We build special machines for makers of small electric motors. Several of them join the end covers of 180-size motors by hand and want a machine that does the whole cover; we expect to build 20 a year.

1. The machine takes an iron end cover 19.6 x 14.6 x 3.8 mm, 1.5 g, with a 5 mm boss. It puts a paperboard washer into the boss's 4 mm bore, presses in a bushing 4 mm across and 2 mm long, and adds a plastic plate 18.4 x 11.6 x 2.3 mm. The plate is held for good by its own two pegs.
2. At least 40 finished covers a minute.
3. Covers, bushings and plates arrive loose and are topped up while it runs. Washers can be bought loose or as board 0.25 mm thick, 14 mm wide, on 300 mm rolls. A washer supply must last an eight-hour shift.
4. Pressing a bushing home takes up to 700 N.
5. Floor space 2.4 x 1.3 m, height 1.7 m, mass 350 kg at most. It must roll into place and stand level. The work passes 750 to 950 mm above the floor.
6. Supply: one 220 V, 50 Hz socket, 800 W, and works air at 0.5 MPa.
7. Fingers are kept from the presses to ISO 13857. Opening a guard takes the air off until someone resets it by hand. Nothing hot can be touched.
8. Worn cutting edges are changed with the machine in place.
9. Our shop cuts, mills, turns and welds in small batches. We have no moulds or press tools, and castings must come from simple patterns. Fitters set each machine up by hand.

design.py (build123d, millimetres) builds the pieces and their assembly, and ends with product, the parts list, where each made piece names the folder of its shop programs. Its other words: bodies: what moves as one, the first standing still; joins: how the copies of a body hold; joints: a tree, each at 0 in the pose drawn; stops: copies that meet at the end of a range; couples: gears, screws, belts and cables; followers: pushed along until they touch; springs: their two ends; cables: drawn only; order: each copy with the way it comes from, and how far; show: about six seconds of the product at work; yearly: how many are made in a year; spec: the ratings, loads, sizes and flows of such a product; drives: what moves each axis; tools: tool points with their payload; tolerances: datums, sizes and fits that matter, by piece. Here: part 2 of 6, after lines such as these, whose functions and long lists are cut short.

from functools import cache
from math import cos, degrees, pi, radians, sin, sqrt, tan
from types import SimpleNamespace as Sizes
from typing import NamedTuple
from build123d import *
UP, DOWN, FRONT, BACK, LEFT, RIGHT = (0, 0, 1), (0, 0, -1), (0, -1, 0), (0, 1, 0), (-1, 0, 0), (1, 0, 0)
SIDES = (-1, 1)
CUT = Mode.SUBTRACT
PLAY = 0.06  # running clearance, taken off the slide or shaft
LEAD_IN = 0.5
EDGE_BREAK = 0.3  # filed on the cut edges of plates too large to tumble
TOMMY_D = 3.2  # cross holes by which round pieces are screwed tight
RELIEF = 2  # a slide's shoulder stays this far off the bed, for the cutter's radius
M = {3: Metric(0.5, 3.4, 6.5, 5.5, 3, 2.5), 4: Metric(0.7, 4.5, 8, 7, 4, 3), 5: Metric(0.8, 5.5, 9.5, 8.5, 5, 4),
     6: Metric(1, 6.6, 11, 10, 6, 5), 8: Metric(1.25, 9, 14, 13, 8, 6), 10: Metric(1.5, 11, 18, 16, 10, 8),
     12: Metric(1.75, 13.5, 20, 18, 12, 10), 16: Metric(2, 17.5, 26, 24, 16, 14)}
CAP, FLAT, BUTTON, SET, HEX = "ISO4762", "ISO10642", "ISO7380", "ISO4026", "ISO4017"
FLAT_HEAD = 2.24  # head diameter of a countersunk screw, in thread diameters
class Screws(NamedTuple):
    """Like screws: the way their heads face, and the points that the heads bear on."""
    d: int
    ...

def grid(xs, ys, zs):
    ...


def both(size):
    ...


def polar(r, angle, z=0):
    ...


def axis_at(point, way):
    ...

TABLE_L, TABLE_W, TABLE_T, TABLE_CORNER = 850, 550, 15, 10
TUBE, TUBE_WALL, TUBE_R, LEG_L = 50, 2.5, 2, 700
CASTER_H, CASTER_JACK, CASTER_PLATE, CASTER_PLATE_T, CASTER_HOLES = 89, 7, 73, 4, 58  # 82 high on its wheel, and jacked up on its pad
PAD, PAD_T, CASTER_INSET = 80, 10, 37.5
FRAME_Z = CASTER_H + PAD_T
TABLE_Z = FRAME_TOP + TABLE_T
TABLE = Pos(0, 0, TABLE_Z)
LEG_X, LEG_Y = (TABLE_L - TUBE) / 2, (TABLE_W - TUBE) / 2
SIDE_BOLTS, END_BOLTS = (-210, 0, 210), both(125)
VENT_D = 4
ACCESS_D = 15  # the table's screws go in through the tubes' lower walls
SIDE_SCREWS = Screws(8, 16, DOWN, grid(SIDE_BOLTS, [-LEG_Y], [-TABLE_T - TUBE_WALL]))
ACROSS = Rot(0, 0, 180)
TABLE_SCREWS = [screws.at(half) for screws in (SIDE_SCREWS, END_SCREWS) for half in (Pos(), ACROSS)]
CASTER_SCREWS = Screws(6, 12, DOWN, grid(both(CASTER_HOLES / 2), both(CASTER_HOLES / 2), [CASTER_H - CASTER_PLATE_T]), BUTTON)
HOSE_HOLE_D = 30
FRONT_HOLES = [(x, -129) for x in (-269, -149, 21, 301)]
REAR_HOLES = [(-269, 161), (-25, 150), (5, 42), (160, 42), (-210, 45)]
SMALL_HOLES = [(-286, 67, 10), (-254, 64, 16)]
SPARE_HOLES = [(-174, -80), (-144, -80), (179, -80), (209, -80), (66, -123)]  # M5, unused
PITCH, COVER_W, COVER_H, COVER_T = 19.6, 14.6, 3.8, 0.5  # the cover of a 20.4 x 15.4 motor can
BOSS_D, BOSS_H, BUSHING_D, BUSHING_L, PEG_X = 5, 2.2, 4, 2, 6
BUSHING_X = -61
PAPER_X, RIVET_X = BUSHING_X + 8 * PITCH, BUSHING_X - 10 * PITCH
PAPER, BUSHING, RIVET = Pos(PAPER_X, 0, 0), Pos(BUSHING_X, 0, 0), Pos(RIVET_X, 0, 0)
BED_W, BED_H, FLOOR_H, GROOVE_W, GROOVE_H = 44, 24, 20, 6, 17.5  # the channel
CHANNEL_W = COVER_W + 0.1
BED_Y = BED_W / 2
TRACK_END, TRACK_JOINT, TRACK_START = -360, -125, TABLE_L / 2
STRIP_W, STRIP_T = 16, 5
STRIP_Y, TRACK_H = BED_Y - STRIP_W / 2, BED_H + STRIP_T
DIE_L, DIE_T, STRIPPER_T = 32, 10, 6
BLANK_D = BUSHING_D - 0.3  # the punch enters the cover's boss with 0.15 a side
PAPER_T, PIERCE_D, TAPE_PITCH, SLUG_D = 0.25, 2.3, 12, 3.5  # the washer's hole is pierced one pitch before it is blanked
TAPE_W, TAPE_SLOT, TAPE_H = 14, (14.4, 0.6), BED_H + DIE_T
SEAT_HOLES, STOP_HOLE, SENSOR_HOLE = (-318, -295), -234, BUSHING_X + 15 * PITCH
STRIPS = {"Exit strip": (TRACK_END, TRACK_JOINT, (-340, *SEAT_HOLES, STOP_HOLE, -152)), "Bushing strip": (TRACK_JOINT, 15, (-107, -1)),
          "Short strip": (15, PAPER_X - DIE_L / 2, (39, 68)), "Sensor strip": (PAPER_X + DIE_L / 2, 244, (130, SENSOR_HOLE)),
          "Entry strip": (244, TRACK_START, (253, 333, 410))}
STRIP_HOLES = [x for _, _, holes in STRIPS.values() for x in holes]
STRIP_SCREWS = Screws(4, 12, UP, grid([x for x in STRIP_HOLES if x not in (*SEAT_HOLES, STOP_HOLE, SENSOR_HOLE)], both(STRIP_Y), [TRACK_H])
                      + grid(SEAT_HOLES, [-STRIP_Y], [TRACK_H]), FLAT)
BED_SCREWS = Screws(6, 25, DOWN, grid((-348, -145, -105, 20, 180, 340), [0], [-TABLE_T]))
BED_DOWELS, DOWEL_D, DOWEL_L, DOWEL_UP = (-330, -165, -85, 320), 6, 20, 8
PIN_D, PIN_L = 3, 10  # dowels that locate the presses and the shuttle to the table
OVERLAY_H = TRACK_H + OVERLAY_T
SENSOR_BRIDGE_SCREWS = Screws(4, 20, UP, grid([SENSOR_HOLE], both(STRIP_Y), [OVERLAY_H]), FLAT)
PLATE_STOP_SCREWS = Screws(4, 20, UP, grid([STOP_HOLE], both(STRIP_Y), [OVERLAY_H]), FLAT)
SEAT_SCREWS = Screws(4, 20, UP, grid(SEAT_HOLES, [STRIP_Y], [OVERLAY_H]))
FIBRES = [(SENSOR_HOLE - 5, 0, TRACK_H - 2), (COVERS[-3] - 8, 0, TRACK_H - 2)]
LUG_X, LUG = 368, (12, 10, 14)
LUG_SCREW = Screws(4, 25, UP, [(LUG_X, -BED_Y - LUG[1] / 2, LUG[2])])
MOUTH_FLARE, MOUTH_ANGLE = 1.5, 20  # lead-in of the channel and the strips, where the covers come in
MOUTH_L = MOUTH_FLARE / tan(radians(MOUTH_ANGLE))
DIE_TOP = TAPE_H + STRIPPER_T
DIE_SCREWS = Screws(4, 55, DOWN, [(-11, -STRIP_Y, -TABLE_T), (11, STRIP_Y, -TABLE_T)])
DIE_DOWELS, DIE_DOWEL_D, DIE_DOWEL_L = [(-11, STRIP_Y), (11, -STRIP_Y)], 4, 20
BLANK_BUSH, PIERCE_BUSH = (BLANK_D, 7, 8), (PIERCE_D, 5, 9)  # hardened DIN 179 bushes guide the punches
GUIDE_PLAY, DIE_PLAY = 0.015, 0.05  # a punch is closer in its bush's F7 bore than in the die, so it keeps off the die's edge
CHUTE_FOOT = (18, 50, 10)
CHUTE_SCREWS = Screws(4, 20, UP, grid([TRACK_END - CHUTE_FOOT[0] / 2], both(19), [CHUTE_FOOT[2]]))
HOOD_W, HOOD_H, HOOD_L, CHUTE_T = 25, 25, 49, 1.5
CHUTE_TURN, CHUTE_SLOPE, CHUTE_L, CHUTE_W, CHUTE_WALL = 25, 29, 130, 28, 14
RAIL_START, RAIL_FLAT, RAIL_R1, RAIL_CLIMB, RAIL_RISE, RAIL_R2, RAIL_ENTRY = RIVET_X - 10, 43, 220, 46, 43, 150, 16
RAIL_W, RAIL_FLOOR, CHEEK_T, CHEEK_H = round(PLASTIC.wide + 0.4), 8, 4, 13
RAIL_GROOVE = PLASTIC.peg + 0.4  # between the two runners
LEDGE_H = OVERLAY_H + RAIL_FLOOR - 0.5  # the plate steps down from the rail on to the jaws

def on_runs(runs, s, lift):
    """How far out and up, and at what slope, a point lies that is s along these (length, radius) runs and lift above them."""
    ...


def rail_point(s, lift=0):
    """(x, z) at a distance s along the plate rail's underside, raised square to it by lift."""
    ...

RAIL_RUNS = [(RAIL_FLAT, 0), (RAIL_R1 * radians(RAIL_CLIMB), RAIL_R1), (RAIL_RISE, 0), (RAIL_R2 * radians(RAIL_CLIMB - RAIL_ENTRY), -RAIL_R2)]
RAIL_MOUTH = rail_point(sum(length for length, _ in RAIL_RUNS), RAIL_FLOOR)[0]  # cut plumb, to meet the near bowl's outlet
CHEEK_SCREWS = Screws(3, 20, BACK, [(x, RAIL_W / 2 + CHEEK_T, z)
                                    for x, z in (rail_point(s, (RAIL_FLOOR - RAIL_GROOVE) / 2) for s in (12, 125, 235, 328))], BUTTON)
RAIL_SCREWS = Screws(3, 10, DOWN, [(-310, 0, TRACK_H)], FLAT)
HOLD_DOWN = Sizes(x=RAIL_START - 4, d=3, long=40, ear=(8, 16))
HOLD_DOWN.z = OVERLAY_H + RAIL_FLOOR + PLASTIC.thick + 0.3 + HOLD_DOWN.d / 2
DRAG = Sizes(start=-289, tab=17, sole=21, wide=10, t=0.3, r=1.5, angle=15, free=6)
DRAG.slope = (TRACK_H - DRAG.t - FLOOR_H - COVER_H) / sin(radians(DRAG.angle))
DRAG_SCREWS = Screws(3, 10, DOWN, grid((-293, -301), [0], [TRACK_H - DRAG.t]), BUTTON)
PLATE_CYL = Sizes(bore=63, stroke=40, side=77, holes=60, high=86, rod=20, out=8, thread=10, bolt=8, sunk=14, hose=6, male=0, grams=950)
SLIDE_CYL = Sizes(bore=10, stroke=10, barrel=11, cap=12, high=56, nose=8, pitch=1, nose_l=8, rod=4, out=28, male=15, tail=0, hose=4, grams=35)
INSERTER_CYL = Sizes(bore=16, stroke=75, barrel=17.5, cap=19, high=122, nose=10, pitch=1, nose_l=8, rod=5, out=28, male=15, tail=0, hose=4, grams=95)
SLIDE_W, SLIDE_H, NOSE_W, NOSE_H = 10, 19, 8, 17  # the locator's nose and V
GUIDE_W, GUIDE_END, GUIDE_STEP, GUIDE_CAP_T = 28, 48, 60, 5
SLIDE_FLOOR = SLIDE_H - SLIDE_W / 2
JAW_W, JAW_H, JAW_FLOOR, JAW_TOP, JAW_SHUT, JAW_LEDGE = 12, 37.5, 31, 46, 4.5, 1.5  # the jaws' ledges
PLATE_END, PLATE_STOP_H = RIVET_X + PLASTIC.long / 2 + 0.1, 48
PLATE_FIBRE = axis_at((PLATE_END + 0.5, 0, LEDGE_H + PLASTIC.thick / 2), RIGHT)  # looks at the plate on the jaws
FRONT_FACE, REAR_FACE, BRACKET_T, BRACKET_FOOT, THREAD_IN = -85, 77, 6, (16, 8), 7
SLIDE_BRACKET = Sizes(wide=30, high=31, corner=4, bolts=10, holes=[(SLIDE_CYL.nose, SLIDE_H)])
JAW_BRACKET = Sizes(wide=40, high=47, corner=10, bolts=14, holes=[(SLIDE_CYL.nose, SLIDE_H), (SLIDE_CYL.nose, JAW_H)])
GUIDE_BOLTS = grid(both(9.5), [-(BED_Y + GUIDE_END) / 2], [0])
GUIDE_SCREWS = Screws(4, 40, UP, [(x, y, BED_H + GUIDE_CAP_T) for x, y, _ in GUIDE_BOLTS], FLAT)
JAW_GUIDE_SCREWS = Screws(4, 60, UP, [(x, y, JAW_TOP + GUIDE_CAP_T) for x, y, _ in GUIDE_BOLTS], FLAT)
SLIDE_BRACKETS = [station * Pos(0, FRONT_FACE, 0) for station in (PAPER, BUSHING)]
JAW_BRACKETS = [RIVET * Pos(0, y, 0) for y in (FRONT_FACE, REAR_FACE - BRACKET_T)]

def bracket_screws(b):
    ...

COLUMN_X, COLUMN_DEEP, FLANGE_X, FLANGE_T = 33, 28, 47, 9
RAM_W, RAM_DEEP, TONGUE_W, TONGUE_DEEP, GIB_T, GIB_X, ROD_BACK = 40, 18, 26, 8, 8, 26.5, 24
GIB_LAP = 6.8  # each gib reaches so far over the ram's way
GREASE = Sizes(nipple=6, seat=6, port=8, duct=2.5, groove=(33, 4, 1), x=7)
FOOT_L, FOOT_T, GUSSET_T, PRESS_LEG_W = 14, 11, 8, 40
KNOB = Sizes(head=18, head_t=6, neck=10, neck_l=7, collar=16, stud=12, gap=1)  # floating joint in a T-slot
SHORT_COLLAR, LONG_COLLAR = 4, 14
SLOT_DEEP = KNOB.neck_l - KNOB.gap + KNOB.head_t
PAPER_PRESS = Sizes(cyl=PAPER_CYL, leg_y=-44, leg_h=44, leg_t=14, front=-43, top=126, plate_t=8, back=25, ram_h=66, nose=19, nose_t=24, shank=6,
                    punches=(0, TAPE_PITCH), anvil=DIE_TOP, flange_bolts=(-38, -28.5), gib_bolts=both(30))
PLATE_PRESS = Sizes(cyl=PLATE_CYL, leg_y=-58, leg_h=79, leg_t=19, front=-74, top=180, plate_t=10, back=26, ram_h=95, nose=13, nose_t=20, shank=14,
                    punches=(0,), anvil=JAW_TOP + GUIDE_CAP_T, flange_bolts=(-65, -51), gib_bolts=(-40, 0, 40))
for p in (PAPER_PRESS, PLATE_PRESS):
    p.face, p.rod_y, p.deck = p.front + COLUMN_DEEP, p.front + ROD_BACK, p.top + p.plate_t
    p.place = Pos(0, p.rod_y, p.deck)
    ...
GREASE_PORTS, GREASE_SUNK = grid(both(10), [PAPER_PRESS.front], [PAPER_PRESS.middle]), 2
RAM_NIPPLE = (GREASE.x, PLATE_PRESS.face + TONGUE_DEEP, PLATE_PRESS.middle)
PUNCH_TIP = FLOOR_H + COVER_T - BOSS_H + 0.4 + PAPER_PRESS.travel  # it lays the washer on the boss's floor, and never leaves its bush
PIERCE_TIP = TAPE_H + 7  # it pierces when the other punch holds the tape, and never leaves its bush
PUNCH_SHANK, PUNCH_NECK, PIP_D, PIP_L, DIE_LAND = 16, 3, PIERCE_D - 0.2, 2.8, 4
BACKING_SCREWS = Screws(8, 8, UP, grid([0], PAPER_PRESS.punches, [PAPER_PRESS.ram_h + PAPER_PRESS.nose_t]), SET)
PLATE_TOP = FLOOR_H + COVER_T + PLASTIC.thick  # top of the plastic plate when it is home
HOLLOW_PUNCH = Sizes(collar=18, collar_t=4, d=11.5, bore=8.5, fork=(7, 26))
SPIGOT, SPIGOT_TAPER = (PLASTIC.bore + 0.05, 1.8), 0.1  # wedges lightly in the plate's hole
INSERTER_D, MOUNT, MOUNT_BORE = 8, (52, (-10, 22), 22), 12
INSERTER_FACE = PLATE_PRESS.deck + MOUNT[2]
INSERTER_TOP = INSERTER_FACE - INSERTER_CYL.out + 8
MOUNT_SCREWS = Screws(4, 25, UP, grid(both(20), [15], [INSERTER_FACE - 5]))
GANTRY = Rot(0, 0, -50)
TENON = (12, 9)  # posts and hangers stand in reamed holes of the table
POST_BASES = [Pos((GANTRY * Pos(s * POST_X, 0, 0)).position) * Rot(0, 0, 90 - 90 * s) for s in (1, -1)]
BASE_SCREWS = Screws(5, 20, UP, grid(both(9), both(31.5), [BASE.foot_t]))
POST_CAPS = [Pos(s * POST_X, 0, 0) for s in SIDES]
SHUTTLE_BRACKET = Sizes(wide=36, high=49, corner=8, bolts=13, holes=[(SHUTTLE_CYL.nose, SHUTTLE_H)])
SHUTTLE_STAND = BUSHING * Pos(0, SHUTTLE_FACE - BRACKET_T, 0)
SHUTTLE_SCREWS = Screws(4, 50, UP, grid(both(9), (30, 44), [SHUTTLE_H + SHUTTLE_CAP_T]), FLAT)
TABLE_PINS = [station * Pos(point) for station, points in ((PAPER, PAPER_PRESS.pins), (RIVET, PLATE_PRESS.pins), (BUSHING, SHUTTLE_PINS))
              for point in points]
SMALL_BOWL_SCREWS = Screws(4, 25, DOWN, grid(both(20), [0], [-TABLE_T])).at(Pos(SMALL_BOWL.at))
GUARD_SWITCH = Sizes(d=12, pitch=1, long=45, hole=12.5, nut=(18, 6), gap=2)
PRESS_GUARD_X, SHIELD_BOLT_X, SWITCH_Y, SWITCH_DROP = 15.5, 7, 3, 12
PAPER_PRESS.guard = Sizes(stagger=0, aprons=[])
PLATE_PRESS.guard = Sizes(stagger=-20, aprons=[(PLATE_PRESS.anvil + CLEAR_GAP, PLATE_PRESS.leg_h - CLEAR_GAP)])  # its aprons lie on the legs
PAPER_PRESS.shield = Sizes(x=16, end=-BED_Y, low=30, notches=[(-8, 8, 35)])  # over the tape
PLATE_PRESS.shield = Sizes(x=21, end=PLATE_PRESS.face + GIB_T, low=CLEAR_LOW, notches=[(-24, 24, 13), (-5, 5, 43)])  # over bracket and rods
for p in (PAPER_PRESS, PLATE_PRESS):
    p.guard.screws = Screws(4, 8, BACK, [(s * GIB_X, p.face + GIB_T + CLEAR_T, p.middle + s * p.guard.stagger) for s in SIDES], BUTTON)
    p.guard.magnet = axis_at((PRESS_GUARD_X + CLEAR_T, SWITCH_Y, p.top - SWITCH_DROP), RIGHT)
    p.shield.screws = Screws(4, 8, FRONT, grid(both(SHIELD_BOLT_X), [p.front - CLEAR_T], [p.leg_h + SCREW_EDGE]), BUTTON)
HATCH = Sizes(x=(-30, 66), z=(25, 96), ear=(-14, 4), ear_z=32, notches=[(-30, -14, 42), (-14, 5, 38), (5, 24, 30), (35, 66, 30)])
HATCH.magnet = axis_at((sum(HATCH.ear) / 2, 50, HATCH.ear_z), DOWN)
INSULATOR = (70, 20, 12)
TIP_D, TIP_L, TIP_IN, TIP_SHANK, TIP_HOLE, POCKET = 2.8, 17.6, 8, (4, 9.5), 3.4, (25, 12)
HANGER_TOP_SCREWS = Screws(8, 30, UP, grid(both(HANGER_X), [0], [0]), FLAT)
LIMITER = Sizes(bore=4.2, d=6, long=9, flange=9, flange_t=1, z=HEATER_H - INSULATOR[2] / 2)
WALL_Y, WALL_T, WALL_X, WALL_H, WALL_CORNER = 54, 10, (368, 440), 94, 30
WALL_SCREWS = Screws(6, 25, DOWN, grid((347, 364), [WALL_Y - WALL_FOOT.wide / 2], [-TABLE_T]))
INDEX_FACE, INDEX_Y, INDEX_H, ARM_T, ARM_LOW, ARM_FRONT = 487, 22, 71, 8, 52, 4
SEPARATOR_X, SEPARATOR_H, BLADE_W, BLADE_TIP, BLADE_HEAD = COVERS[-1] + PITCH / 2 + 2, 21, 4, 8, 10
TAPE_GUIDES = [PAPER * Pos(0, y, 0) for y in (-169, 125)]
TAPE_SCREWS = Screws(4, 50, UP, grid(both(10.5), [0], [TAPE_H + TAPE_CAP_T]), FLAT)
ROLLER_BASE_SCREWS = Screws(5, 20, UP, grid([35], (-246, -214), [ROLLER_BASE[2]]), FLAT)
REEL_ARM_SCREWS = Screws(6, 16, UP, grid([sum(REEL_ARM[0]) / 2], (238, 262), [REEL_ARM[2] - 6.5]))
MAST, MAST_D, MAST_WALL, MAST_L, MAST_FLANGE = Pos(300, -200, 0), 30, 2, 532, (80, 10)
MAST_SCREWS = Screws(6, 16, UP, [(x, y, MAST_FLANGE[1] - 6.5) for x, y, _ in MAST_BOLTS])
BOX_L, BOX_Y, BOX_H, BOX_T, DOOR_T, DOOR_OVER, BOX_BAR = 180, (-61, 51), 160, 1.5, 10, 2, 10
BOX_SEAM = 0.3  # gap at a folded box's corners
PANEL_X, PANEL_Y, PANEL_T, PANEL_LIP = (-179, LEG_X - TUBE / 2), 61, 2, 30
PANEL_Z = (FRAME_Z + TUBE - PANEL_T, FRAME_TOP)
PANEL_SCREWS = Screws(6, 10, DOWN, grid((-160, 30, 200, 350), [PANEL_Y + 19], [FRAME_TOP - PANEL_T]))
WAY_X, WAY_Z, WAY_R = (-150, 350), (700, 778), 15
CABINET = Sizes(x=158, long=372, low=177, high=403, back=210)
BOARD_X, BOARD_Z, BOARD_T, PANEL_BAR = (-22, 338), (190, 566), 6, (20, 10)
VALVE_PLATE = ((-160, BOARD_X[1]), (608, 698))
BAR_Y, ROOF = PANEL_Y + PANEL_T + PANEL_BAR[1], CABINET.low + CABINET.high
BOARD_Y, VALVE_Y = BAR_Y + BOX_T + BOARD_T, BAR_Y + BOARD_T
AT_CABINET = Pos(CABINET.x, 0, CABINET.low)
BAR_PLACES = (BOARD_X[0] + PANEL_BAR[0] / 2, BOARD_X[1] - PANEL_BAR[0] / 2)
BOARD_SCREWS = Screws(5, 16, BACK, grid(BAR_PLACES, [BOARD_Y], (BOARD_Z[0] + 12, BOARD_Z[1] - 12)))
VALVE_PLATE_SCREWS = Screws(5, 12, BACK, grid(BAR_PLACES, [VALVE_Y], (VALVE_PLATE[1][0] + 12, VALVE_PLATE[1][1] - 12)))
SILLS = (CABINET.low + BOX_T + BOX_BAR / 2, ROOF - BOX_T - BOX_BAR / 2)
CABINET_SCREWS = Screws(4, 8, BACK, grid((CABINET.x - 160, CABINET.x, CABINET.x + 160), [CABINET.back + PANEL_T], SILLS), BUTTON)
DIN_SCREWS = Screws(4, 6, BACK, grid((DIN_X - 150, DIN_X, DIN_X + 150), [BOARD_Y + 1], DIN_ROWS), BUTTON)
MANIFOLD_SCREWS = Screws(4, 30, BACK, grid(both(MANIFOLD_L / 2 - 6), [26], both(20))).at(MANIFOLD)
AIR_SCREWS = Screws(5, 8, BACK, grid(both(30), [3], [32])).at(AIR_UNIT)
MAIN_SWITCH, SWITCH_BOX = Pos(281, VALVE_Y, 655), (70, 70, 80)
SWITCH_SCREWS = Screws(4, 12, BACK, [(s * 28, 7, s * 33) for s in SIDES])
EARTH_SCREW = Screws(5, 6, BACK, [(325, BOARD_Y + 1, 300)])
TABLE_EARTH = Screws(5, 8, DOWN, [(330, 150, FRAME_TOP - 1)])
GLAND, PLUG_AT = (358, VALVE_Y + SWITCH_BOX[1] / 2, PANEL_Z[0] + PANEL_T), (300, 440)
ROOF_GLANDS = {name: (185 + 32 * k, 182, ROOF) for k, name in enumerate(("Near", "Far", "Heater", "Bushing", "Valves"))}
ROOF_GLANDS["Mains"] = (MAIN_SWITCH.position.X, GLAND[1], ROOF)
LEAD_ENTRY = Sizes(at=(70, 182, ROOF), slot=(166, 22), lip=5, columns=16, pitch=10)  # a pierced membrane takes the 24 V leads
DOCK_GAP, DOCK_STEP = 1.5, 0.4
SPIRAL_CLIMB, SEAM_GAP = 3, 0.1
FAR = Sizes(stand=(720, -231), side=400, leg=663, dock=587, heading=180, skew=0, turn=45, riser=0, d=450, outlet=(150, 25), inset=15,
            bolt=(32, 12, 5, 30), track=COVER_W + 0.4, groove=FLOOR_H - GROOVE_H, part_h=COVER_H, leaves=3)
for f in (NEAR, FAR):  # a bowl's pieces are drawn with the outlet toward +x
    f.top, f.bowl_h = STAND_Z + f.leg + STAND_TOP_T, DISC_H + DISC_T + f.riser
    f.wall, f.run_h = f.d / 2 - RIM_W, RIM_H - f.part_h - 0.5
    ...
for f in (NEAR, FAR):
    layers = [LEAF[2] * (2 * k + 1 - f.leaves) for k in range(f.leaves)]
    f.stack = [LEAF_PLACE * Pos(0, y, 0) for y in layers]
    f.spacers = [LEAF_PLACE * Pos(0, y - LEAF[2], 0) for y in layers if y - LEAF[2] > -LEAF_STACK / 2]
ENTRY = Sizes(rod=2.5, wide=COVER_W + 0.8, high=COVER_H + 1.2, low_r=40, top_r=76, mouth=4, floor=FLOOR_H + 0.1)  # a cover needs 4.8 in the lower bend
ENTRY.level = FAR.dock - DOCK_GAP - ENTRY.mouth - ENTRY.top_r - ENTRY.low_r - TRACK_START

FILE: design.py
ENTRY.plumb = FAR.bowl.position.Z + FAR.run_h - DOCK_STEP - TABLE_Z - ENTRY.floor - ENTRY.top_r - ENTRY.low_r
ENTRY_RUNS = [(ENTRY.level, 0), (ENTRY.low_r * pi / 2, ENTRY.low_r), (ENTRY.plumb, 0), (ENTRY.top_r * pi / 2, -ENTRY.top_r), (ENTRY.mouth, 0)]
# pairs of rods: how far to each side, and how far above the covers' running face
ENTRY_RODS = {"floor": ((GROOVE_W + ENTRY.rod) / 2, -ENTRY.rod / 2), "side": ((ENTRY.wide + ENTRY.rod) / 2, ENTRY.high / 2),
              "top": ((GROOVE_W + ENTRY.rod) / 2, ENTRY.high + ENTRY.rod / 2)}
RIB_T, RIB_WEB, WINDOW_R, ENTRY_FOOT_T = 1.5, 1.5, 3.5, 2
RIBS = [*range(10, 51, 8), 88, 180, 215, 250, 285]  # along the rail
ENTRY_SCREWS = Screws(4, 10, RIGHT, grid([TRACK_START + ENTRY_FOOT_T], both(5), [8]))
STAY_SCREWS = Screws(3, 6, UP, grid([INDEX_FACE - ARM_T / 2], (17, 26), [WALL_H + RIB_T]), BUTTON)


def on_entry(s, lift=0):
    """A place s along the entry rail from the bed: x up the rail, z off its running face."""
    out, up, slope = on_runs(ENTRY_RUNS, s, lift)
    return Pos(TRACK_START + out, 0, ENTRY.floor + up) * Rot(0, -slope, 0)


STAY_AT = ENTRY.level + ENTRY.low_r * (pi / 2 - 1) + WALL_H - ENTRY.floor
STAY = on_entry(STAY_AT)


# ================================================================ features
def block(x, y, z, mode=Mode.ADD):
    """A box between these limits."""
    with Locations((min(x), min(y), min(z))):
        Box(abs(x[1] - x[0]), abs(y[1] - y[0]), abs(z[1] - z[0]), align=Align.MIN, mode=mode)


def rounds(d, points, way, length, mode=Mode.ADD):
    """Cylinders from these points along a way."""
    with Locations(*[axis_at(point, way) for point in points]):
        Cylinder(d / 2, length, align=(Align.CENTER, Align.CENTER, Align.MIN), mode=mode)


def holes(d, points, way, depth, lead_in=0):
    rounds(d, points, way, depth, CUT)
    if lead_in:
        with Locations(*[axis_at(point, way) for point in points]):
            Cone(d / 2 + lead_in, d / 2, lead_in, align=(Align.CENTER, Align.CENTER, Align.MIN), mode=CUT)


def prism(axis, outline, ends, mode=Mode.ADD):
    """An outline drawn across an axis (as y z, x z or x y), extruded between two ends."""
    low, high = sorted(ends)
    plane = {"x": Plane.YZ.offset(low), "y": Plane.XZ.offset(-high), "z": Plane.XY.offset(low)}[axis]
    with BuildSketch(plane) as sketch:
        Polygon(*outline, align=None)
    extrude(sketch.sketch, amount=high - low, dir=plane.z_dir, mode=mode)


def turned(outline, mode=Mode.ADD):
    """An outline of (r, z), revolved about z."""
    with BuildSketch(Plane.XZ) as sketch:
        Polygon(*outline, align=None)
    revolve(sketch.sketch, Axis.Z, mode=mode)


def ease(axis, points, r):
    """Rounds the inside corners along an axis that lie nearest to these points, for the cutter."""
    fillet([edges().filter_by(axis).sort_by_distance(point)[0] for point in points], r)


def sector(radii, angles, ends, mode=Mode.ADD):
    """Part of a ring about z."""
    with BuildSketch(Plane.XZ.rotated((0, 0, angles[0]))) as section, Locations((radii[0], ends[0])):
        Rectangle(radii[1] - radii[0], ends[1] - ends[0], align=Align.MIN)
    revolve(section.sketch, Axis.Z, angles[1] - angles[0], mode=mode)


def hexagon(flats, ends, mode=Mode.ADD, at=(0, 0)):
    prism("z", [(at[0] + x, at[1] + y) for x, y, _ in (polar(flats / sqrt(3), 60 * k) for k in range(6))], ends, mode)


def cornered(x, y, c):
    """A rectangle with its corners cut off."""
    return [(x[0] + c, y[0]), (x[1] - c, y[0]), (x[1], y[0] + c), (x[1], y[1] - c), (x[1] - c, y[1]), (x[0] + c, y[1]), (x[0], y[1] - c),
            (x[0], y[0] + c)]


def gable(x, z, c):
    """A rectangle with its two top corners cut off."""
    return [(x[0], z[0]), (x[1], z[0]), (x[1], z[1] - c), (x[1] - c, z[1]), (x[0] + c, z[1]), (x[0], z[1] - c)]


def inward(way):
    return tuple(-Vector(way))


def clear(screws):
    """Clearance holes, with a countersink where the screws have flat heads."""
    size = M[screws.d]
    holes(size.clear, screws.points, inward(screws.way), screws.length + 1, (FLAT_HEAD * screws.d - size.clear) / 2 if screws.kind == FLAT else 0)


def counterbored(screws, depth=12):
    clear(screws)
    holes(M[screws.d].bore, screws.points, screws.way, depth)


def tapped(d, points, way, depth, pitch=None):
    """Blind threads, with the tap drill's hole beyond them."""
    pitch = pitch or M[d].pitch
    holes(d, points, way, depth)
    holes(d - pitch, points, way, depth + 2 * pitch)


def tap(screws):
    tapped(screws.d, screws.points, inward(screws.way), screws.length + 2 * M[screws.d].pitch)


def tap_through(screws, beyond=30):
    holes(screws.d, screws.points, inward(screws.way), screws.length + beyond)


def pin_holes(points, way):
    holes(PIN_D, points, way, PIN_L / 2 + 2, LEAD_IN)


def limiter_seats(screws, z):
    """Reamed seats for the flanged sleeves in a face at z, and the threads beyond them."""
    holes(LIMITER.d, [(x, y, z) for x, y, _ in screws.points], inward(screws.way), LIMITER.long - INSULATOR[2] / 2, LEAD_IN)
    tap(screws)


def t_slot(z, way, y):
    """The slot for a floating knob, from a face at z, through along y."""
    lip = KNOB.neck_l - KNOB.gap - 0.1
    block(both(KNOB.neck / 2 + 0.5), y, (z, z + way * lip), CUT)
    block(both(KNOB.head / 2 + 0.5), y, (z + way * lip, z + way * SLOT_DEEP), CUT)


def tube(wide, high, wall, ends, corner=TUBE_R):
    """Rectangular tube along x."""
    with BuildSketch(Plane.YZ.offset(ends[0])) as section:
        RectangleRounded(wide, high, corner)
        Rectangle(wide - 2 * wall, high - 2 * wall, mode=CUT)
    extrude(section.sketch, amount=ends[1] - ends[0])


def bend(start, end, inside, turn, t):
    """A quarter bend of inner radius t round the line from start to end; it runs from the way inside to the way turn."""
    along = Vector(end) - Vector(start)
    plane = Plane(origin=start, x_dir=inside, z_dir=Vector(inside).cross(Vector(turn)))
    with BuildSketch(plane) as section:
        Circle(2 * t)
        Circle(t, mode=CUT)
        Rectangle(2 * t, 2 * t, align=Align.MIN, mode=Mode.INTERSECT)
    extrude(section.sketch, amount=along.length, dir=along.normalized())


def tray(long, high, depth):
    """A folded box that stands on z = 0 and is open toward +y."""
    t, x, (y0, y1) = BOX_T, long / 2, depth
    flat_x, flat_z, y = x - 2 * t, (2 * t, high - 2 * t), y0 + 2 * t
    block(both(flat_x), (y0, y0 + t), flat_z)
    for s in SIDES:
        z = high / 2 + s * (high / 2 - 2 * t)
        bend((s * flat_x, y, flat_z[0]), (s * flat_x, y, flat_z[1]), FRONT, (s, 0, 0), t)
        prism("x", [(y, flat_z[0]), (y + t, flat_z[0]), (y + t, t + BOX_SEAM), (y1, t + BOX_SEAM), (y1, high - t - BOX_SEAM),
                    (y + t, high - t - BOX_SEAM), (y + t, flat_z[1]), (y, flat_z[1])], (s * (x - t), s * x))
        bend((-flat_x, y, z), (flat_x, y, z), FRONT, (0, 0, s), t)
        prism("z", [(-flat_x, y), (flat_x, y), (flat_x, y + t), (x - t, y + t), (x - t, y1), (t - x, y1), (t - x, y + t), (-flat_x, y + t)],
              (z + s * t, z + s * 2 * t))


# ================================================================ frame
def make_frame_leg():
    with BuildPart() as leg:
        tube(TUBE, TUBE, TUBE_WALL, (0, LEG_L))
    return leg.part


def make_frame_rail(span, bolts):
    with BuildPart() as rail:
        tube(TUBE, TUBE, TUBE_WALL, both(span / 2 - TUBE))
        if bolts:
            holes(M[SIDE_SCREWS.d].clear, grid(bolts, [0], [TUBE / 2]), DOWN, TUBE_WALL)
            holes(ACCESS_D, grid(bolts, [0], [-TUBE / 2]), UP, TUBE_WALL)
        else:
            holes(VENT_D, [(0, 0, -TUBE / 2)], UP, TUBE_WALL)  # lets the weld's gas out
    return rail.part


def make_top_side_rail():
    return make_frame_rail(TABLE_L, SIDE_BOLTS)


def make_top_end_rail():
    return make_frame_rail(TABLE_W, END_BOLTS)


def make_low_side_rail():
    return make_frame_rail(TABLE_L, None)


def make_low_end_rail():
    return make_frame_rail(TABLE_W, None)


def make_caster_pad():
    with BuildPart() as pad:
        block((-CASTER_INSET, PAD - CASTER_INSET), (-CASTER_INSET, PAD - CASTER_INSET), (CASTER_H, FRAME_Z))
        tap_through(CASTER_SCREWS)
    return pad.part


def make_top_plate():
    with BuildPart() as plate:
        prism("z", cornered(both(TABLE_L / 2), both(TABLE_W / 2), TABLE_CORNER), (-TABLE_T, 0))
        chamfer(plate.edges().filter_by(Plane.XY), EDGE_BREAK)
        holes(HOSE_HOLE_D, [(x, y, 0) for x, y in FRONT_HOLES + REAR_HOLES + [(RIVET_X, 0)]], DOWN, TABLE_T)
        holes(MAST_D - 2 * MAST_WALL, [MAST.position], DOWN, TABLE_T)
        for x, y, d in SMALL_HOLES:
            holes(d, [(x, y, 0)], DOWN, TABLE_T)
        holes(5, [(x, y, 0) for x, y in SPARE_HOLES], DOWN, TABLE_T)
        holes(2 * SLUG_D, [(PAPER_X, TAPE_PITCH, 0)], DOWN, TABLE_T)  # the pierced slugs fall through
        holes(DOWEL_D, grid(BED_DOWELS, [0], [0]), DOWN, TABLE_T, LEAD_IN)
        holes(PIN_D, [place.position for place in TABLE_PINS], DOWN, TABLE_T, LEAD_IN)
        holes(TENON[0], [(BUSHING * GANTRY * post).position for post in POST_CAPS], DOWN, TABLE_T, LEAD_IN)
        holes(TENON[0], HANGER_TOP_SCREWS.at(RIVET).points, DOWN, TABLE_T)
        holes(GUARD_SWITCH.hole, [(BUSHING * GANTRY * HATCH.magnet * Pos(0, 0, HATCH.ear_z)).position], DOWN, TABLE_T)
        for screws in (BED_SCREWS, WALL_SCREWS, HANGER_TOP_SCREWS.at(RIVET), DIE_SCREWS.at(PAPER), SMALL_BOWL_SCREWS.at(BUSHING)):
            clear(screws)
        for screws in (*TABLE_SCREWS, LUG_SCREW, CHUTE_SCREWS, GUIDE_SCREWS.at(PAPER, BUSHING), JAW_GUIDE_SCREWS.at(RIVET, RIVET * ACROSS),
                       bracket_screws(SLIDE_BRACKET).at(*SLIDE_BRACKETS), bracket_screws(JAW_BRACKET).at(*JAW_BRACKETS),
                       bracket_screws(SHUTTLE_BRACKET).at(SHUTTLE_STAND),
                       PAPER_PRESS.foot_screws.at(PAPER), PLATE_PRESS.foot_screws.at(RIVET), BASE_SCREWS.at(*[BUSHING * b for b in POST_BASES]),
                       SHUTTLE_SCREWS.at(BUSHING), TAPE_SCREWS.at(*TAPE_GUIDES), ROLLER_BASE_SCREWS.at(PAPER), REEL_ARM_SCREWS.at(PAPER),
                       MAST_SCREWS.at(MAST)):
            tap_through(screws)
        for screws in (PANEL_SCREWS, TABLE_EARTH):
            tap(screws.at(TABLE.inverse()))
    return plate.part


def make_panel(broken=True):
    t, (x0, x1), (z0, z1) = PANEL_T, PANEL_X, PANEL_Z
    with BuildPart() as panel:
        block(PANEL_X, (PANEL_Y, PANEL_Y + t), (z0 + 2 * t, z1 - 2 * t))
        bend((x0, PANEL_Y + 2 * t, z0 + 2 * t), (x1, PANEL_Y + 2 * t, z0 + 2 * t), FRONT, DOWN, t)
        block(PANEL_X, (PANEL_Y + 2 * t, LEG_Y - TUBE / 2), (z0, z0 + t))
        bend((x0, PANEL_Y + 2 * t, z1 - 2 * t), (x1, PANEL_Y + 2 * t, z1 - 2 * t), FRONT, UP, t)
        block(PANEL_X, (PANEL_Y + 2 * t, PANEL_Y + PANEL_LIP), (z1 - t, z1))
        if broken:
            chamfer(panel.edges().group_by(Axis.X)[0].filter_by(lambda edge: edge.length > 1.1 * t), EDGE_BREAK)
        with BuildSketch(Plane.XZ.offset(-PANEL_Y - t)) as way:  # way for hoses and leads
            with Locations((sum(WAY_X) / 2, sum(WAY_Z) / 2)):
                RectangleRounded(WAY_X[1] - WAY_X[0], WAY_Z[1] - WAY_Z[0], WAY_R)
        extrude(way.sketch, amount=t, mode=CUT)
        if broken:
            chamfer(panel.edges(Select.LAST).filter_by(Plane.XZ), EDGE_BREAK)
        clear(PANEL_SCREWS)
        holes(16.2, [GLAND], DOWN, t)
    return panel.part


def make_panel_bar():
    with BuildPart() as bar:
        block(both(PANEL_BAR[0] / 2), (PANEL_Y + PANEL_T, BAR_Y), (CABINET.low, VALVE_PLATE[1][1] - 3))
        for screws in (BOARD_SCREWS, VALVE_PLATE_SCREWS):
            tap_through(screws.at(Pos(-BAR_PLACES[0], 0, 0)))
    return bar.part


def make_mounting_plate():
    with BuildPart() as plate:
        block(BOARD_X, (BOARD_Y - BOARD_T, BOARD_Y), BOARD_Z)
        clear(BOARD_SCREWS)
        for screws in (DIN_SCREWS, EARTH_SCREW):
            tap_through(screws)
    return plate.part


def make_valve_plate():
    with BuildPart() as plate:
        prism("y", cornered(*VALVE_PLATE, 5), (BAR_Y, VALVE_Y))
        clear(VALVE_PLATE_SCREWS)
        for screws in (MANIFOLD_SCREWS, AIR_SCREWS, SWITCH_SCREWS.at(MAIN_SWITCH)):
            tap_through(screws)
    return plate.part

def make_cabinet():
    """Encloses the switchgear on the rails; the air gear and the main switch stay outside."""
    local = AT_CABINET.inverse()
    with BuildPart() as cabinet:
        tray(CABINET.long, CABINET.high, (BAR_Y, CABINET.back))
        clear(BOARD_SCREWS.at(local))
        holes(16.2, [(local * Pos(point)).position for point in ROOF_GLANDS.values()], DOWN, BOX_T)  # M16 glands
        with BuildSketch(local * Pos(LEAD_ENTRY.at)) as slot:
            RectangleRounded(*LEAD_ENTRY.slot, 4)
        extrude(slot.sketch, amount=-BOX_T, mode=CUT)
    return cabinet.part


def make_cabinet_bar():
    with BuildPart() as bar:
        block(both(CABINET.long / 2 - 10), (CABINET.back - BOX_BAR, CABINET.back), both(BOX_BAR / 2))
        tap_through(CABINET_SCREWS.at(Pos(-CABINET.x, 0, -SILLS[0])))
    return bar.part


def make_cabinet_door():
    x = (CABINET.x - CABINET.long / 2, CABINET.x + CABINET.long / 2)
    with BuildPart() as door:
        prism("y", cornered(x, (CABINET.low, ROOF), 1), (CABINET.back, CABINET.back + PANEL_T))
        clear(CABINET_SCREWS)
    return door.part


# ================================================================ track
def channel(x, top=BED_H):
    """The covers' channel, with a groove for their bosses."""
    block(x, both(CHANNEL_W / 2), (FLOOR_H, top), CUT)
    block(x, both(GROOVE_W / 2), (GROOVE_H, FLOOR_H), CUT)


def bed(x, stations):
    block(x, both(BED_Y), (0, BED_H))
    channel(x)
    for at in stations:
        block((at - NOSE_W / 2, at + NOSE_W / 2), (-BED_Y, GROOVE_W / 2), (NOSE_H, BED_H), CUT)
    tap(BED_SCREWS)
    holes(DOWEL_D, grid(BED_DOWELS, [0], [0]), UP, DOWEL_UP + 4, LEAD_IN)
    tapped(STRIP_SCREWS.d, grid(STRIP_HOLES, both(STRIP_Y), [BED_H]), DOWN, 11)


def make_exit_bed():
    with BuildPart() as part:
        bed((TRACK_END, TRACK_JOINT), [RIVET_X])
        holes(POCKET[0], [(RIVET_X, 0, 0)], UP, POCKET[1])  # room for the heater block
        holes(TIP_HOLE, grid((RIVET_X - PEG_X, RIVET_X + PEG_X), [0], [POCKET[1]]), UP, GROOVE_H - POCKET[1], LEAD_IN)
    return part.part


def make_main_bed():
    with BuildPart() as part:
        bed((TRACK_JOINT, TRACK_START), [BUSHING_X, PAPER_X])
        block((SEPARATOR_X - BLADE_W / 2, SEPARATOR_X + BLADE_W / 2), both(BED_Y), (FLOOR_H, BED_H), CUT)
        holes(2.8, grid((BUSHING_X, PAPER_X), [0], [NOSE_H]), DOWN, NOSE_H)  # for the pilots
        holes(SLUG_D, [(PAPER_X, TAPE_PITCH, BED_H)], DOWN, BED_H)
        clear(DIE_SCREWS.at(PAPER))
        holes(DIE_DOWEL_D, [(PAPER_X + x, y, BED_H) for x, y in DIE_DOWELS], DOWN, 6, LEAD_IN)
        for half, low in ((CHANNEL_W / 2, FLOOR_H), (GROOVE_W / 2, GROOVE_H)):
            prism("z", [(TRACK_START - MOUTH_L, -half), (TRACK_START, -half - MOUTH_FLARE), (TRACK_START, half + MOUTH_FLARE),
                        (TRACK_START - MOUTH_L, half)], (low, BED_H), CUT)
        tap(ENTRY_SCREWS)
    return part.part


def make_strip(name, lead_in=True):
    start, end, screws = STRIPS[name]
    with BuildPart() as strip:
        block((start, end), both(STRIP_W / 2), (BED_H, TRACK_H))
        if end == TRACK_START and lead_in:
            prism("y", [(end - MOUTH_L, BED_H), (end, BED_H), (end, BED_H + MOUTH_FLARE)], both(STRIP_W / 2), CUT)
        clear(STRIP_SCREWS._replace(points=grid(screws, [0], [TRACK_H])))
    return strip.part


def make_entry_rod(kind):
    lift = ENTRY_RODS[kind][1]
    with BuildPart() as rod:
        with BuildLine() as path:
            s = 0
            for length, r in ENTRY_RUNS:
                start, middle, end = (on_entry(s + k * length / 2, lift).position for k in range(3))
                ThreePointArc(start, middle, end) if r else Line(start, end)
                s += length
        with BuildSketch(Plane(on_entry(0, lift).position, z_dir=RIGHT)):
            Circle(ENTRY.rod / 2)
        sweep(path=path.line)
    return rod.part


def rib(t, lug=None):
    """A collar across x with a seat for each rod, round a window for the cover and its boss; lug: the (y, z) limits of a plate on it."""
    (side, middle), (gauge, low), (_, top) = (ENTRY_RODS[kind] for kind in ("side", "floor", "top"))
    rim = ENTRY.rod + 2 * RIB_WEB
    with BuildSketch(Plane.YZ) as face:
        with Locations((0, middle)):
            SlotOverall(2 * side + rim, top - low + rim)
        if lug:
            with Locations(tuple(sum(ends) / 2 for ends in lug)):
                RectangleRounded(*(b - a for a, b in lug), RIB_WEB)
        with Locations((0, middle)):
            RectangleRounded(2 * side, top - low, WINDOW_R, mode=CUT)
        with Locations(*[(s * y, z) for y, z in ENTRY_RODS.values() for s in SIDES]):
            Circle((ENTRY.rod + SEAM_GAP) / 2, mode=CUT)
        with Locations((0, low)):
            Rectangle(2 * gauge, ENTRY.rod + SEAM_GAP, mode=CUT)
    extrude(face.sketch, amount=t)


def make_entry_rib():
    with BuildPart() as part:
        rib(RIB_T)
    return part.part


def make_entry_foot():
    """The first rib, which is screwed to the bed's end."""
    with BuildPart() as foot:
        rib(ENTRY_FOOT_T, (both(10), (2 - FLOOR_H, 1)))
        clear(ENTRY_SCREWS.at(on_entry(0).inverse()))
    return foot.part


def make_entry_stay():
    """Half a rib on the plumb run, which is screwed on to the cylinder arm."""
    screws = STAY_SCREWS.at(STAY.inverse())
    _, y, z = screws.points[-1]
    with BuildPart() as stay:
        rib(RIB_T, ((8, y + ARM_T / 2), (1, z + ARM_T / 2)))
        split(bisect_by=Plane.ZX.offset(ENTRY_RODS["floor"][0]))
        clear(screws)
    return stay.part


def make_sensor_bridge():
    x, bar, gap = SENSOR_HOLE - 9, SENSOR_HOLE - 1, 7
    with BuildPart() as bridge:
        prism("z", [(x, -BED_Y), (x + 18, -BED_Y), (x + 18, -gap), (bar, -gap), (bar, gap), (x + 30, gap), (x + 30, 16), (x + 17, 16),
                    (x + 17, BED_Y), (x, BED_Y)], (TRACK_H, OVERLAY_H))
        clear(SENSOR_BRIDGE_SCREWS)
        holes(4, [FIBRES[0]], UP, 20)
    return bridge.part


def make_track_lug():
    with BuildPart() as lug:
        block((LUG_X - LUG[0] / 2, LUG_X + LUG[0] / 2), (-BED_Y - LUG[1], -BED_Y), (0, LUG[2]))
        clear(LUG_SCREW)
    return lug.part


def make_plate_stop():
    """Stops the plate that slides off the rail onto the jaws."""
    x, top = PLATE_END, PLATE_STOP_H
    with BuildPart() as stop:
        prism("y", [(x, TRACK_H), (STOP_HOLE + 8, TRACK_H), (STOP_HOLE + 8, OVERLAY_H), (x + 6, OVERLAY_H), (x + 6, top), (x, top)], both(BED_Y))
        holes(4, [(x, 0, PLATE_FIBRE.position.Z)], RIGHT, 6)
        clear(PLATE_STOP_SCREWS)
    return stop.part


def make_rail_seat():
    with BuildPart() as seat:
        block((SEAT_HOLES[0] - 7, SEAT_HOLES[1] + 8), (-RAIL_W / 2 - CHEEK_T, BED_Y), (TRACK_H, OVERLAY_H))
        clear(SEAT_SCREWS)
        clear(RAIL_SCREWS)
        clear(DRAG_SCREWS)
    return seat.part


def make_drag_spring():
    """Hangs under the rail seat, between the strips, and brakes the row of covers."""
    d = DRAG
    knee, high, low = d.start - d.tab, TRACK_H - d.t / 2, FLOOR_H + COVER_H + d.t / 2
    heel = knee - d.slope * cos(radians(d.angle))
    with BuildPart() as spring:
        with BuildSketch(Plane.XZ):
            with BuildLine():
                FilletPolyline((d.start, high), (knee, high), (heel, low), (heel - d.sole, low), radius=d.r + d.t / 2)
                offset(amount=d.t / 2)
            make_face()
            with Locations((d.start, low)):
                Rectangle(d.start - heel + d.sole, 2 * TRACK_H, align=(Align.MAX, Align.CENTER), mode=Mode.INTERSECT)
        extrude(amount=d.wide / 2, both=True)
        clear(DRAG_SCREWS)
    return spring.part


def rail_band(high, y):
    """The S-curve of the plate rail, so high and between two y."""
    with BuildSketch(Plane.XZ.offset(-y[1])) as side:
        with BuildLine():
            s = 0
            for length, r in RAIL_RUNS:
                for lift in (0, high):
                    if r:
                        ThreePointArc(*[rail_point(s + k * length / 2, lift) for k in range(3)])
                    else:
                        Line(rail_point(s, lift), rail_point(s + length, lift))
                s += length
            for end in (0, s):
                Line(rail_point(end), rail_point(end, high))
        make_face()
        split(bisect_by=Plane.YZ.offset(RAIL_MOUTH))
    extrude(side.sketch, amount=y[1] - y[0], dir=FRONT)


def make_rail_floor():
    with BuildPart() as floor:
        rail_band(RAIL_FLOOR - RAIL_GROOVE, both(GROOVE_W / 2))
        clear(CHEEK_SCREWS)
        tap_through(RAIL_SCREWS)
        tap_through(DRAG_SCREWS)
    return floor.part


def make_rail_runner():
    with BuildPart() as runner:
        rail_band(RAIL_FLOOR, (GROOVE_W / 2, RAIL_W / 2))
        clear(CHEEK_SCREWS)
    return runner.part


def rail_cheek(y):
    wide, high = HOLD_DOWN.ear
    rail_band(CHEEK_H, y)
    prism("y", gable((RAIL_START - wide, RAIL_START), (OVERLAY_H, OVERLAY_H + high), 2), y)
    holes(HOLD_DOWN.d, [(HOLD_DOWN.x, y[1], HOLD_DOWN.z)], FRONT, CHEEK_T, LEAD_IN)


def make_front_cheek():
    with BuildPart() as cheek:
        rail_cheek((-RAIL_W / 2 - CHEEK_T, -RAIL_W / 2))
        tap_through(CHEEK_SCREWS)
    return cheek.part


def make_rear_cheek():
    with BuildPart() as cheek:
        rail_cheek((RAIL_W / 2, RAIL_W / 2 + CHEEK_T))
        clear(CHEEK_SCREWS)
    return cheek.part


def make_chute_foot():
    with BuildPart() as foot:
        block((TRACK_END - CHUTE_FOOT[0], TRACK_END), both(CHUTE_FOOT[1] / 2), (0, CHUTE_FOOT[2]))
        clear(CHUTE_SCREWS)
    return foot.part


def make_chute_hood():
    with BuildPart() as hood:
        tube(HOOD_W, HOOD_H, CHUTE_T, (-HOOD_L - HOOD_W, 0), CHUTE_T)
        split(bisect_by=Plane(origin=(-HOOD_L, 0, 0), z_dir=polar(1, CHUTE_TURN)))
    return hood.part


def make_chute_liner():
    """Carries the row of covers level through the hood, so that each is pushed on to the slide."""
    y, x = HOOD_W / 2 - CHUTE_T - 0.3, TRACK_END - HOOD_L
    skew = y * tan(radians(CHUTE_TURN))
    with BuildPart() as liner:
        prism("z", [(TRACK_END, -y), (TRACK_END, y), (x - skew, y), (x + skew, -y)], (CHUTE_FOOT[2] + CHUTE_T, GROOVE_H))
    return liner.part


def chute_wall():
    """A side wall above its bend, as (along, up); its upper end stands plumb against the hood."""
    lean, t = tan(radians(CHUTE_SLOPE)), CHUTE_T
    return [(0, 2 * t), (CHUTE_L, 2 * t), (CHUTE_L, CHUTE_WALL - 6), (CHUTE_L - 8, CHUTE_WALL), (20, CHUTE_WALL), (-16 * lean, 16),
            (-4 * t * lean, 4 * t), (0, 4 * t)]


def make_chute_slide():
    t, y = CHUTE_T, CHUTE_W / 2
    with BuildPart() as slide:
        block((0, CHUTE_L), both(y - 2 * t), (0, t))
        for s in SIDES:
            bend((0, s * (y - 2 * t), 2 * t), (CHUTE_L, s * (y - 2 * t), 2 * t), DOWN, (0, s, 0), t)
            prism("y", chute_wall(), (s * (y - t), s * y))
    return slide.part


# ================================================================ side slides
def slide_end(face):
    """How far from the track's middle a slide ends, whose cylinder is mounted on this face."""
    return abs(face) - SLIDE_CYL.out + THREAD_IN


def make_slide_guide():
    with BuildPart() as guide:
        prism("x", [(-BED_Y, 0), (-BED_Y, BED_H), (-GUIDE_END, BED_H), (-GUIDE_END, SLIDE_FLOOR), (-GUIDE_STEP, SLIDE_FLOOR), (-GUIDE_STEP, 0)],
              both(GUIDE_W / 2))
        block(both(SLIDE_W / 2), (-GUIDE_END, -BED_Y), (SLIDE_FLOOR, BED_H), CUT)
        holes(M[GUIDE_SCREWS.d].clear, GUIDE_BOLTS, UP, BED_H)
    return guide.part


def make_jaw_guide():
    with BuildPart() as guide:
        block(both(GUIDE_W / 2), (-GUIDE_END, -BED_Y), (BED_H, JAW_TOP))
        block(both(JAW_W / 2), (-GUIDE_END, -BED_Y), (JAW_FLOOR, JAW_TOP), CUT)
        holes(M[GUIDE_SCREWS.d].clear, GUIDE_BOLTS, UP, JAW_TOP)
    return guide.part


def make_guide_cap():
    with BuildPart() as cap:
        prism("z", cornered(both(GUIDE_W / 2 + 1), (-GUIDE_END, -BED_Y), 2), (BED_H, BED_H + GUIDE_CAP_T))
        clear(GUIDE_SCREWS)
    return cap.part


def make_locator():
    """Its V takes the cover's boss from as far as 1.8 off its station."""
    tip, shoulder, end = -SLIDE_CYL.stroke, -BED_Y - SLIDE_CYL.stroke - RELIEF, -slide_end(FRONT_FACE)
    x, vee = (NOSE_W - PLAY) / 2, BOSS_D / sqrt(2)
    with BuildPart() as slide:
        block(both((SLIDE_W - PLAY) / 2), (end, shoulder), (SLIDE_FLOOR + PLAY / 2, BED_H - PLAY / 2))
        prism("z", [(-x, shoulder), (x, shoulder), (x, tip), (vee, tip), (0, tip - vee), (-vee, tip), (-x, tip)], (NOSE_H + 0.2, FLOOR_H - 0.1))
        fillet(slide.edges().filter_by(Axis.Z).sort_by_distance((0, tip - vee, SLIDE_H))[0], 1.7)
        tapped(SLIDE_CYL.rod, [(0, end, SLIDE_H)], BACK, THREAD_IN + 2)
    return slide.part


def make_jaw(face):
    """Its ledge carries one flat of the plastic plate."""
    tip, end, low, top = -JAW_SHUT - SLIDE_CYL.stroke, -slide_end(face), JAW_FLOOR + PLAY / 2, JAW_TOP - PLAY / 2
    with BuildPart() as jaw:
        prism("x", [(end, low), (tip, low), (tip, LEDGE_H), (tip - JAW_LEDGE, LEDGE_H), (tip - JAW_LEDGE, top), (end, top)], both((JAW_W - PLAY) / 2))
        tapped(SLIDE_CYL.rod, [(0, end, JAW_H)], BACK, THREAD_IN + 2)
    return jaw.part


def make_front_jaw():
    return make_jaw(FRONT_FACE)


def make_rear_jaw():
    return make_jaw(REAR_FACE)


def make_bracket(b):
    with BuildPart() as bracket:
        prism("y", gable(both(b.wide / 2), (0, b.high), b.corner), (0, BRACKET_T))
        block(both(b.wide / 2), (0, BRACKET_FOOT[0]), (0, BRACKET_FOOT[1]))
        clear(bracket_screws(b))
        for d, h in b.holes:  # fine threads for the cylinders' noses
            holes(d, [(0, 0, h)], BACK, BRACKET_T)
    return bracket.part


def make_slide_bracket():
    return make_bracket(SLIDE_BRACKET)


def make_jaw_bracket():
    return make_bracket(JAW_BRACKET)


def make_shuttle_bracket():
    return make_bracket(SHUTTLE_BRACKET)


# ================================================================ column presses
def make_press_leg(p, side=1):
    inner, outer, toe = side * (FLANGE_X - p.leg_t), side * FLANGE_X, side * (FLANGE_X + FOOT_L)
    with BuildPart() as leg:
        prism("y", [(inner, 0), (toe, 0), (toe, FOOT_T), (outer, FOOT_T), (outer, p.leg_h), (inner, p.leg_h)],
              (p.leg_y - PRESS_LEG_W / 2, p.leg_y + PRESS_LEG_W / 2))
        counterbored(p.foot_screws)
        tap(p.flange_screws)
        pin_holes(p.pins, UP)
        pin_holes(p.column_pins, DOWN)
    return leg.part


def make_column(p):
    with BuildPart() as column:
        block(both(COLUMN_X), (p.front, p.face), (p.leg_h, p.top))
        block(both(FLANGE_X), (p.front, p.face), (p.leg_h, p.leg_h + FLANGE_T))
        block(both(RAM_W / 2), (p.face - RAM_DEEP, p.face), (p.leg_h, p.top), CUT)
        clear(p.flange_screws)
        for screws in (p.gib_screws, p.deck_screws, p.shield.screws, *p.gusset_screws.values()):
            tap(screws)
        pin_holes(p.column_pins, UP)
        if p is PAPER_PRESS:
            holes(GREASE.port, GREASE_PORTS, BACK, GREASE_SUNK)
            holes(GREASE.nipple, GREASE_PORTS, BACK, COLUMN_DEEP - RAM_DEEP)
    return column.part


def make_gib(p):
    """Closes the way over the ram's right wing; turned over, it closes the left one. Its origin is at the column's middle height."""
    with BuildPart() as gib:
        block((RAM_W / 2 - GIB_LAP, COLUMN_X), (p.face, p.face + GIB_T), both(p.top - p.middle - 1))
        clear(p.gib_screws.at(Pos(0, 0, -p.middle)))
        tap_through(p.guard.screws.at(Pos(0, 0, -p.middle)))
    return gib.part


def make_gusset(p, side):
    top, low = p.top, p.top - 51
    with BuildPart() as gusset:
        prism("x", [(p.back, top), (p.back, top - 10), (p.back - 10, top - 24), (p.face + 11, top - 24), (p.face + 2, low), (p.front, low),
                    (p.front, top - 18), (p.rod_y - p.cyl.side / 2, top - 18), (p.rod_y - p.cyl.side / 2, top)],
              (side * COLUMN_X, side * (COLUMN_X + GUSSET_T)))
        clear(p.gusset_screws[side])
        tap(p.edge_screws)
        if side > 0:  # fine thread for the guard's switch
            holes(GUARD_SWITCH.d, [(COLUMN_X, SWITCH_Y, top - SWITCH_DROP)], RIGHT, GUSSET_T)
    return gusset.part


def make_head_plate(p):
    with BuildPart() as plate:
        prism("z", cornered(both(COLUMN_X + GUSSET_T), (p.rod_y - p.cyl.side / 2 - 1, p.back), 2), (p.top, p.deck))
        holes(p.cyl.rod + 4, [(0, p.rod_y, p.deck)], DOWN, p.plate_t)
        clear(p.deck_screws)
        clear(p.edge_screws)
        tap_through(p.cylinder_screws)
        if p is PLATE_PRESS:
            holes(INSERTER_D + 3, [(0, 0, p.deck)], DOWN, p.plate_t)
            tap_through(MOUNT_SCREWS)
    return plate.part


def make_ram(p, stock=0):
    """Hardened and ground, it runs greased in cast iron."""
    back, (long, wide, deep) = p.face - RAM_DEEP, GREASE.groove
    with BuildPart() as ram:
        block(both((RAM_W - PLAY) / 2 + stock), (back + PLAY / 2 - stock, p.face - PLAY / 2 + stock), (p.ram_h, p.ram_top))
        block(both(TONGUE_W / 2), (p.rod_y, p.face + TONGUE_DEEP), (p.ram_h, p.ram_top))
        block(both(TONGUE_W / 2), (p.rod_y, p.nose), (p.ram_h, p.ram_h + p.nose_t))
        t_slot(p.ram_top, -1, (p.front, p.nose))
        holes(p.shank, grid([0], p.punches, [p.ram_h]), UP, p.nose_t, LEAD_IN)
        holes(p.set_screw.d, [(0, y, z) for _, y, z in p.set_screw.points], RIGHT, TONGUE_W / 2)
        tap(p.stop_bolt)
        with BuildSketch(Plane.XZ.offset(-back - deep)), Locations((0, p.middle)):
            SlotCenterToCenter(long, wide)
        extrude(amount=2 * deep, mode=CUT)
        holes(GREASE.duct, grid(both(long / 2), [back], [p.middle]), BACK, RAM_DEEP + 1)
        if p is PAPER_PRESS:
            tap(BACKING_SCREWS)
        else:
            holes(GREASE.nipple, [RAM_NIPPLE], FRONT, TONGUE_DEEP + RAM_DEEP + 1, LEAD_IN)
    return ram.part


def make_knob(collar=SHORT_COLLAR):
    """Screws into a piston rod, whose end is z = 0."""
    k, r, neck = KNOB, PLATE_CYL.thread / 2, -collar - KNOB.neck_l
    with BuildPart() as knob:
        turned([(0, k.stud), (r - 1, k.stud), (r, k.stud - 1), (r, 2.5), (r - 1.1, 2.5), (r - 1.1, 0), (k.collar / 2, 0), (k.collar / 2, -collar),
                (k.neck / 2, -collar),
                (k.neck / 2, neck), (k.head / 2, neck), (k.head / 2, neck - k.head_t + LEAD_IN), (k.head / 2 - LEAD_IN, neck - k.head_t),
                (0, neck - k.head_t)])
        holes(TOMMY_D, [(0, -k.head / 2, neck - k.head_t / 2)], BACK, k.head)
    return knob.part


def make_long_knob():
    return make_knob(LONG_COLLAR)


def punch_outline(d, tip, pip=False):
    """A tape punch's (r, z), from its tip to the top of its shank."""
    p = PAPER_PRESS
    r, shank, top, neck = d / 2, (p.shank - PLAY / 2) / 2, p.ram_h + PUNCH_SHANK, p.ram_h - PUNCH_NECK
    end = [(PIP_D / 2 - LEAD_IN, tip - PIP_L), (PIP_D / 2, tip - PIP_L + LEAD_IN), (PIP_D / 2, tip)] if pip else []
    return [*end, (r, tip), (r, neck), (shank, p.ram_h), (shank, top - LEAD_IN), (shank - LEAD_IN, top)]


def make_tape_punch(d, tip, pip=False):
    outline = punch_outline(d, tip, pip)
    with BuildPart() as punch:
        turned([(0, outline[0][1]), *outline, (0, outline[-1][1])])
    return punch.part


def make_paper_punch():
    """Its pip is loose in the pierced hole: the washer slides down it into the cover's boss, and stays there."""
    return make_tape_punch(BLANK_D, PUNCH_TIP, pip=True)


def make_pierce_punch():
    return make_tape_punch(PIERCE_D, PIERCE_TIP)


def make_paper_die(stock=0):
    with BuildPart() as die:
        block(both(DIE_L / 2), both(BED_Y), (BED_H, TAPE_H))
        holes(BLANK_D + DIE_PLAY - 2 * stock, [(0, 0, TAPE_H)], DOWN, DIE_T)
        holes(PIERCE_D + DIE_PLAY - 2 * stock, [(0, TAPE_PITCH, TAPE_H)], DOWN, DIE_LAND)
        holes(SLUG_D, [(0, TAPE_PITCH, BED_H)], UP, DIE_T - DIE_LAND)
        holes(DIE_DOWEL_D - 2 * stock, [(x, y, TAPE_H) for x, y in DIE_DOWELS], DOWN, DIE_T)
        clear(DIE_SCREWS)
    return die.part

def make_stripper():
    """Guides both punches into the die."""
    with BuildPart() as stripper:
        block(both(DIE_L / 2), both(BED_Y), (TAPE_H, DIE_TOP))
        block(both(TAPE_SLOT[0] / 2), both(BED_Y), (TAPE_H, TAPE_H + TAPE_SLOT[1]), CUT)
        for y, (_, d, _) in zip(PAPER_PRESS.punches, (BLANK_BUSH, PIERCE_BUSH)):
            holes(d, [(0, y, DIE_TOP)], DOWN, STRIPPER_T, LEAD_IN)
        holes(DIE_DOWEL_D, [(x, y, DIE_TOP) for x, y in DIE_DOWELS], DOWN, STRIPPER_T, LEAD_IN)
        tap_through(DIE_SCREWS)
    return stripper.part


def make_plate_punch(forked=True):
    """Its two prongs pass beside the next plate, which has run up against the inserter pin."""
    p, h = PLATE_PRESS, HOLLOW_PUNCH
    tip, top, shank, bore = PLATE_TOP + p.travel, p.ram_h + p.nose_t, (p.shank - PLAY / 2) / 2, h.bore / 2
    with BuildPart() as punch:
        turned([(bore, tip), (h.d / 2, tip), (h.d / 2, p.ram_h - h.collar_t), (h.collar / 2, p.ram_h - h.collar_t), (h.collar / 2, p.ram_h),
                (shank, p.ram_h),
                (shank, top - LEAD_IN), (shank - LEAD_IN, top), (bore + 1, top), (bore, top - 1)])
        for s in SIDES if forked else ():
            block((s * h.fork[0] / 2, s * h.d), both(h.d), (tip, tip + h.fork[1]), CUT)
    return punch.part


def make_inserter_mount():
    with BuildPart() as mount:
        block(both(MOUNT[0] / 2), MOUNT[1], (PLATE_PRESS.deck, INSERTER_FACE))
        holes(INSERTER_CYL.nose, [(0, 0, INSERTER_FACE)], DOWN, MOUNT[2])
        holes(MOUNT_BORE, [(0, 0, PLATE_PRESS.deck)], UP, MOUNT[2] - INSERTER_CYL.nose_l)  # room for the rod's lock nut
        counterbored(MOUNT_SCREWS)
    return mount.part


def make_inserter_pin():
    """Picks the plate off the jaws on its spigot, and carries it down into the cover."""
    r, low, nose = SPIGOT[0] / 2, PLATE_TOP + INSERTER_CYL.stroke, PLATE_TOP + INSERTER_CYL.stroke - SPIGOT[1]
    with BuildPart() as pin:
        turned([(0, nose), (r - LEAD_IN, nose), (r - SPIGOT_TAPER / 2, nose + LEAD_IN), (r, low), (INSERTER_D / 2, low),
                (INSERTER_D / 2, INSERTER_TOP), (0, INSERTER_TOP)])
        holes(TOMMY_D, [(0, -INSERTER_D / 2, INSERTER_TOP - 20)], BACK, INSERTER_D)
        tapped(INSERTER_CYL.rod, [(0, 0, INSERTER_TOP)], DOWN, 10)
    return pin.part
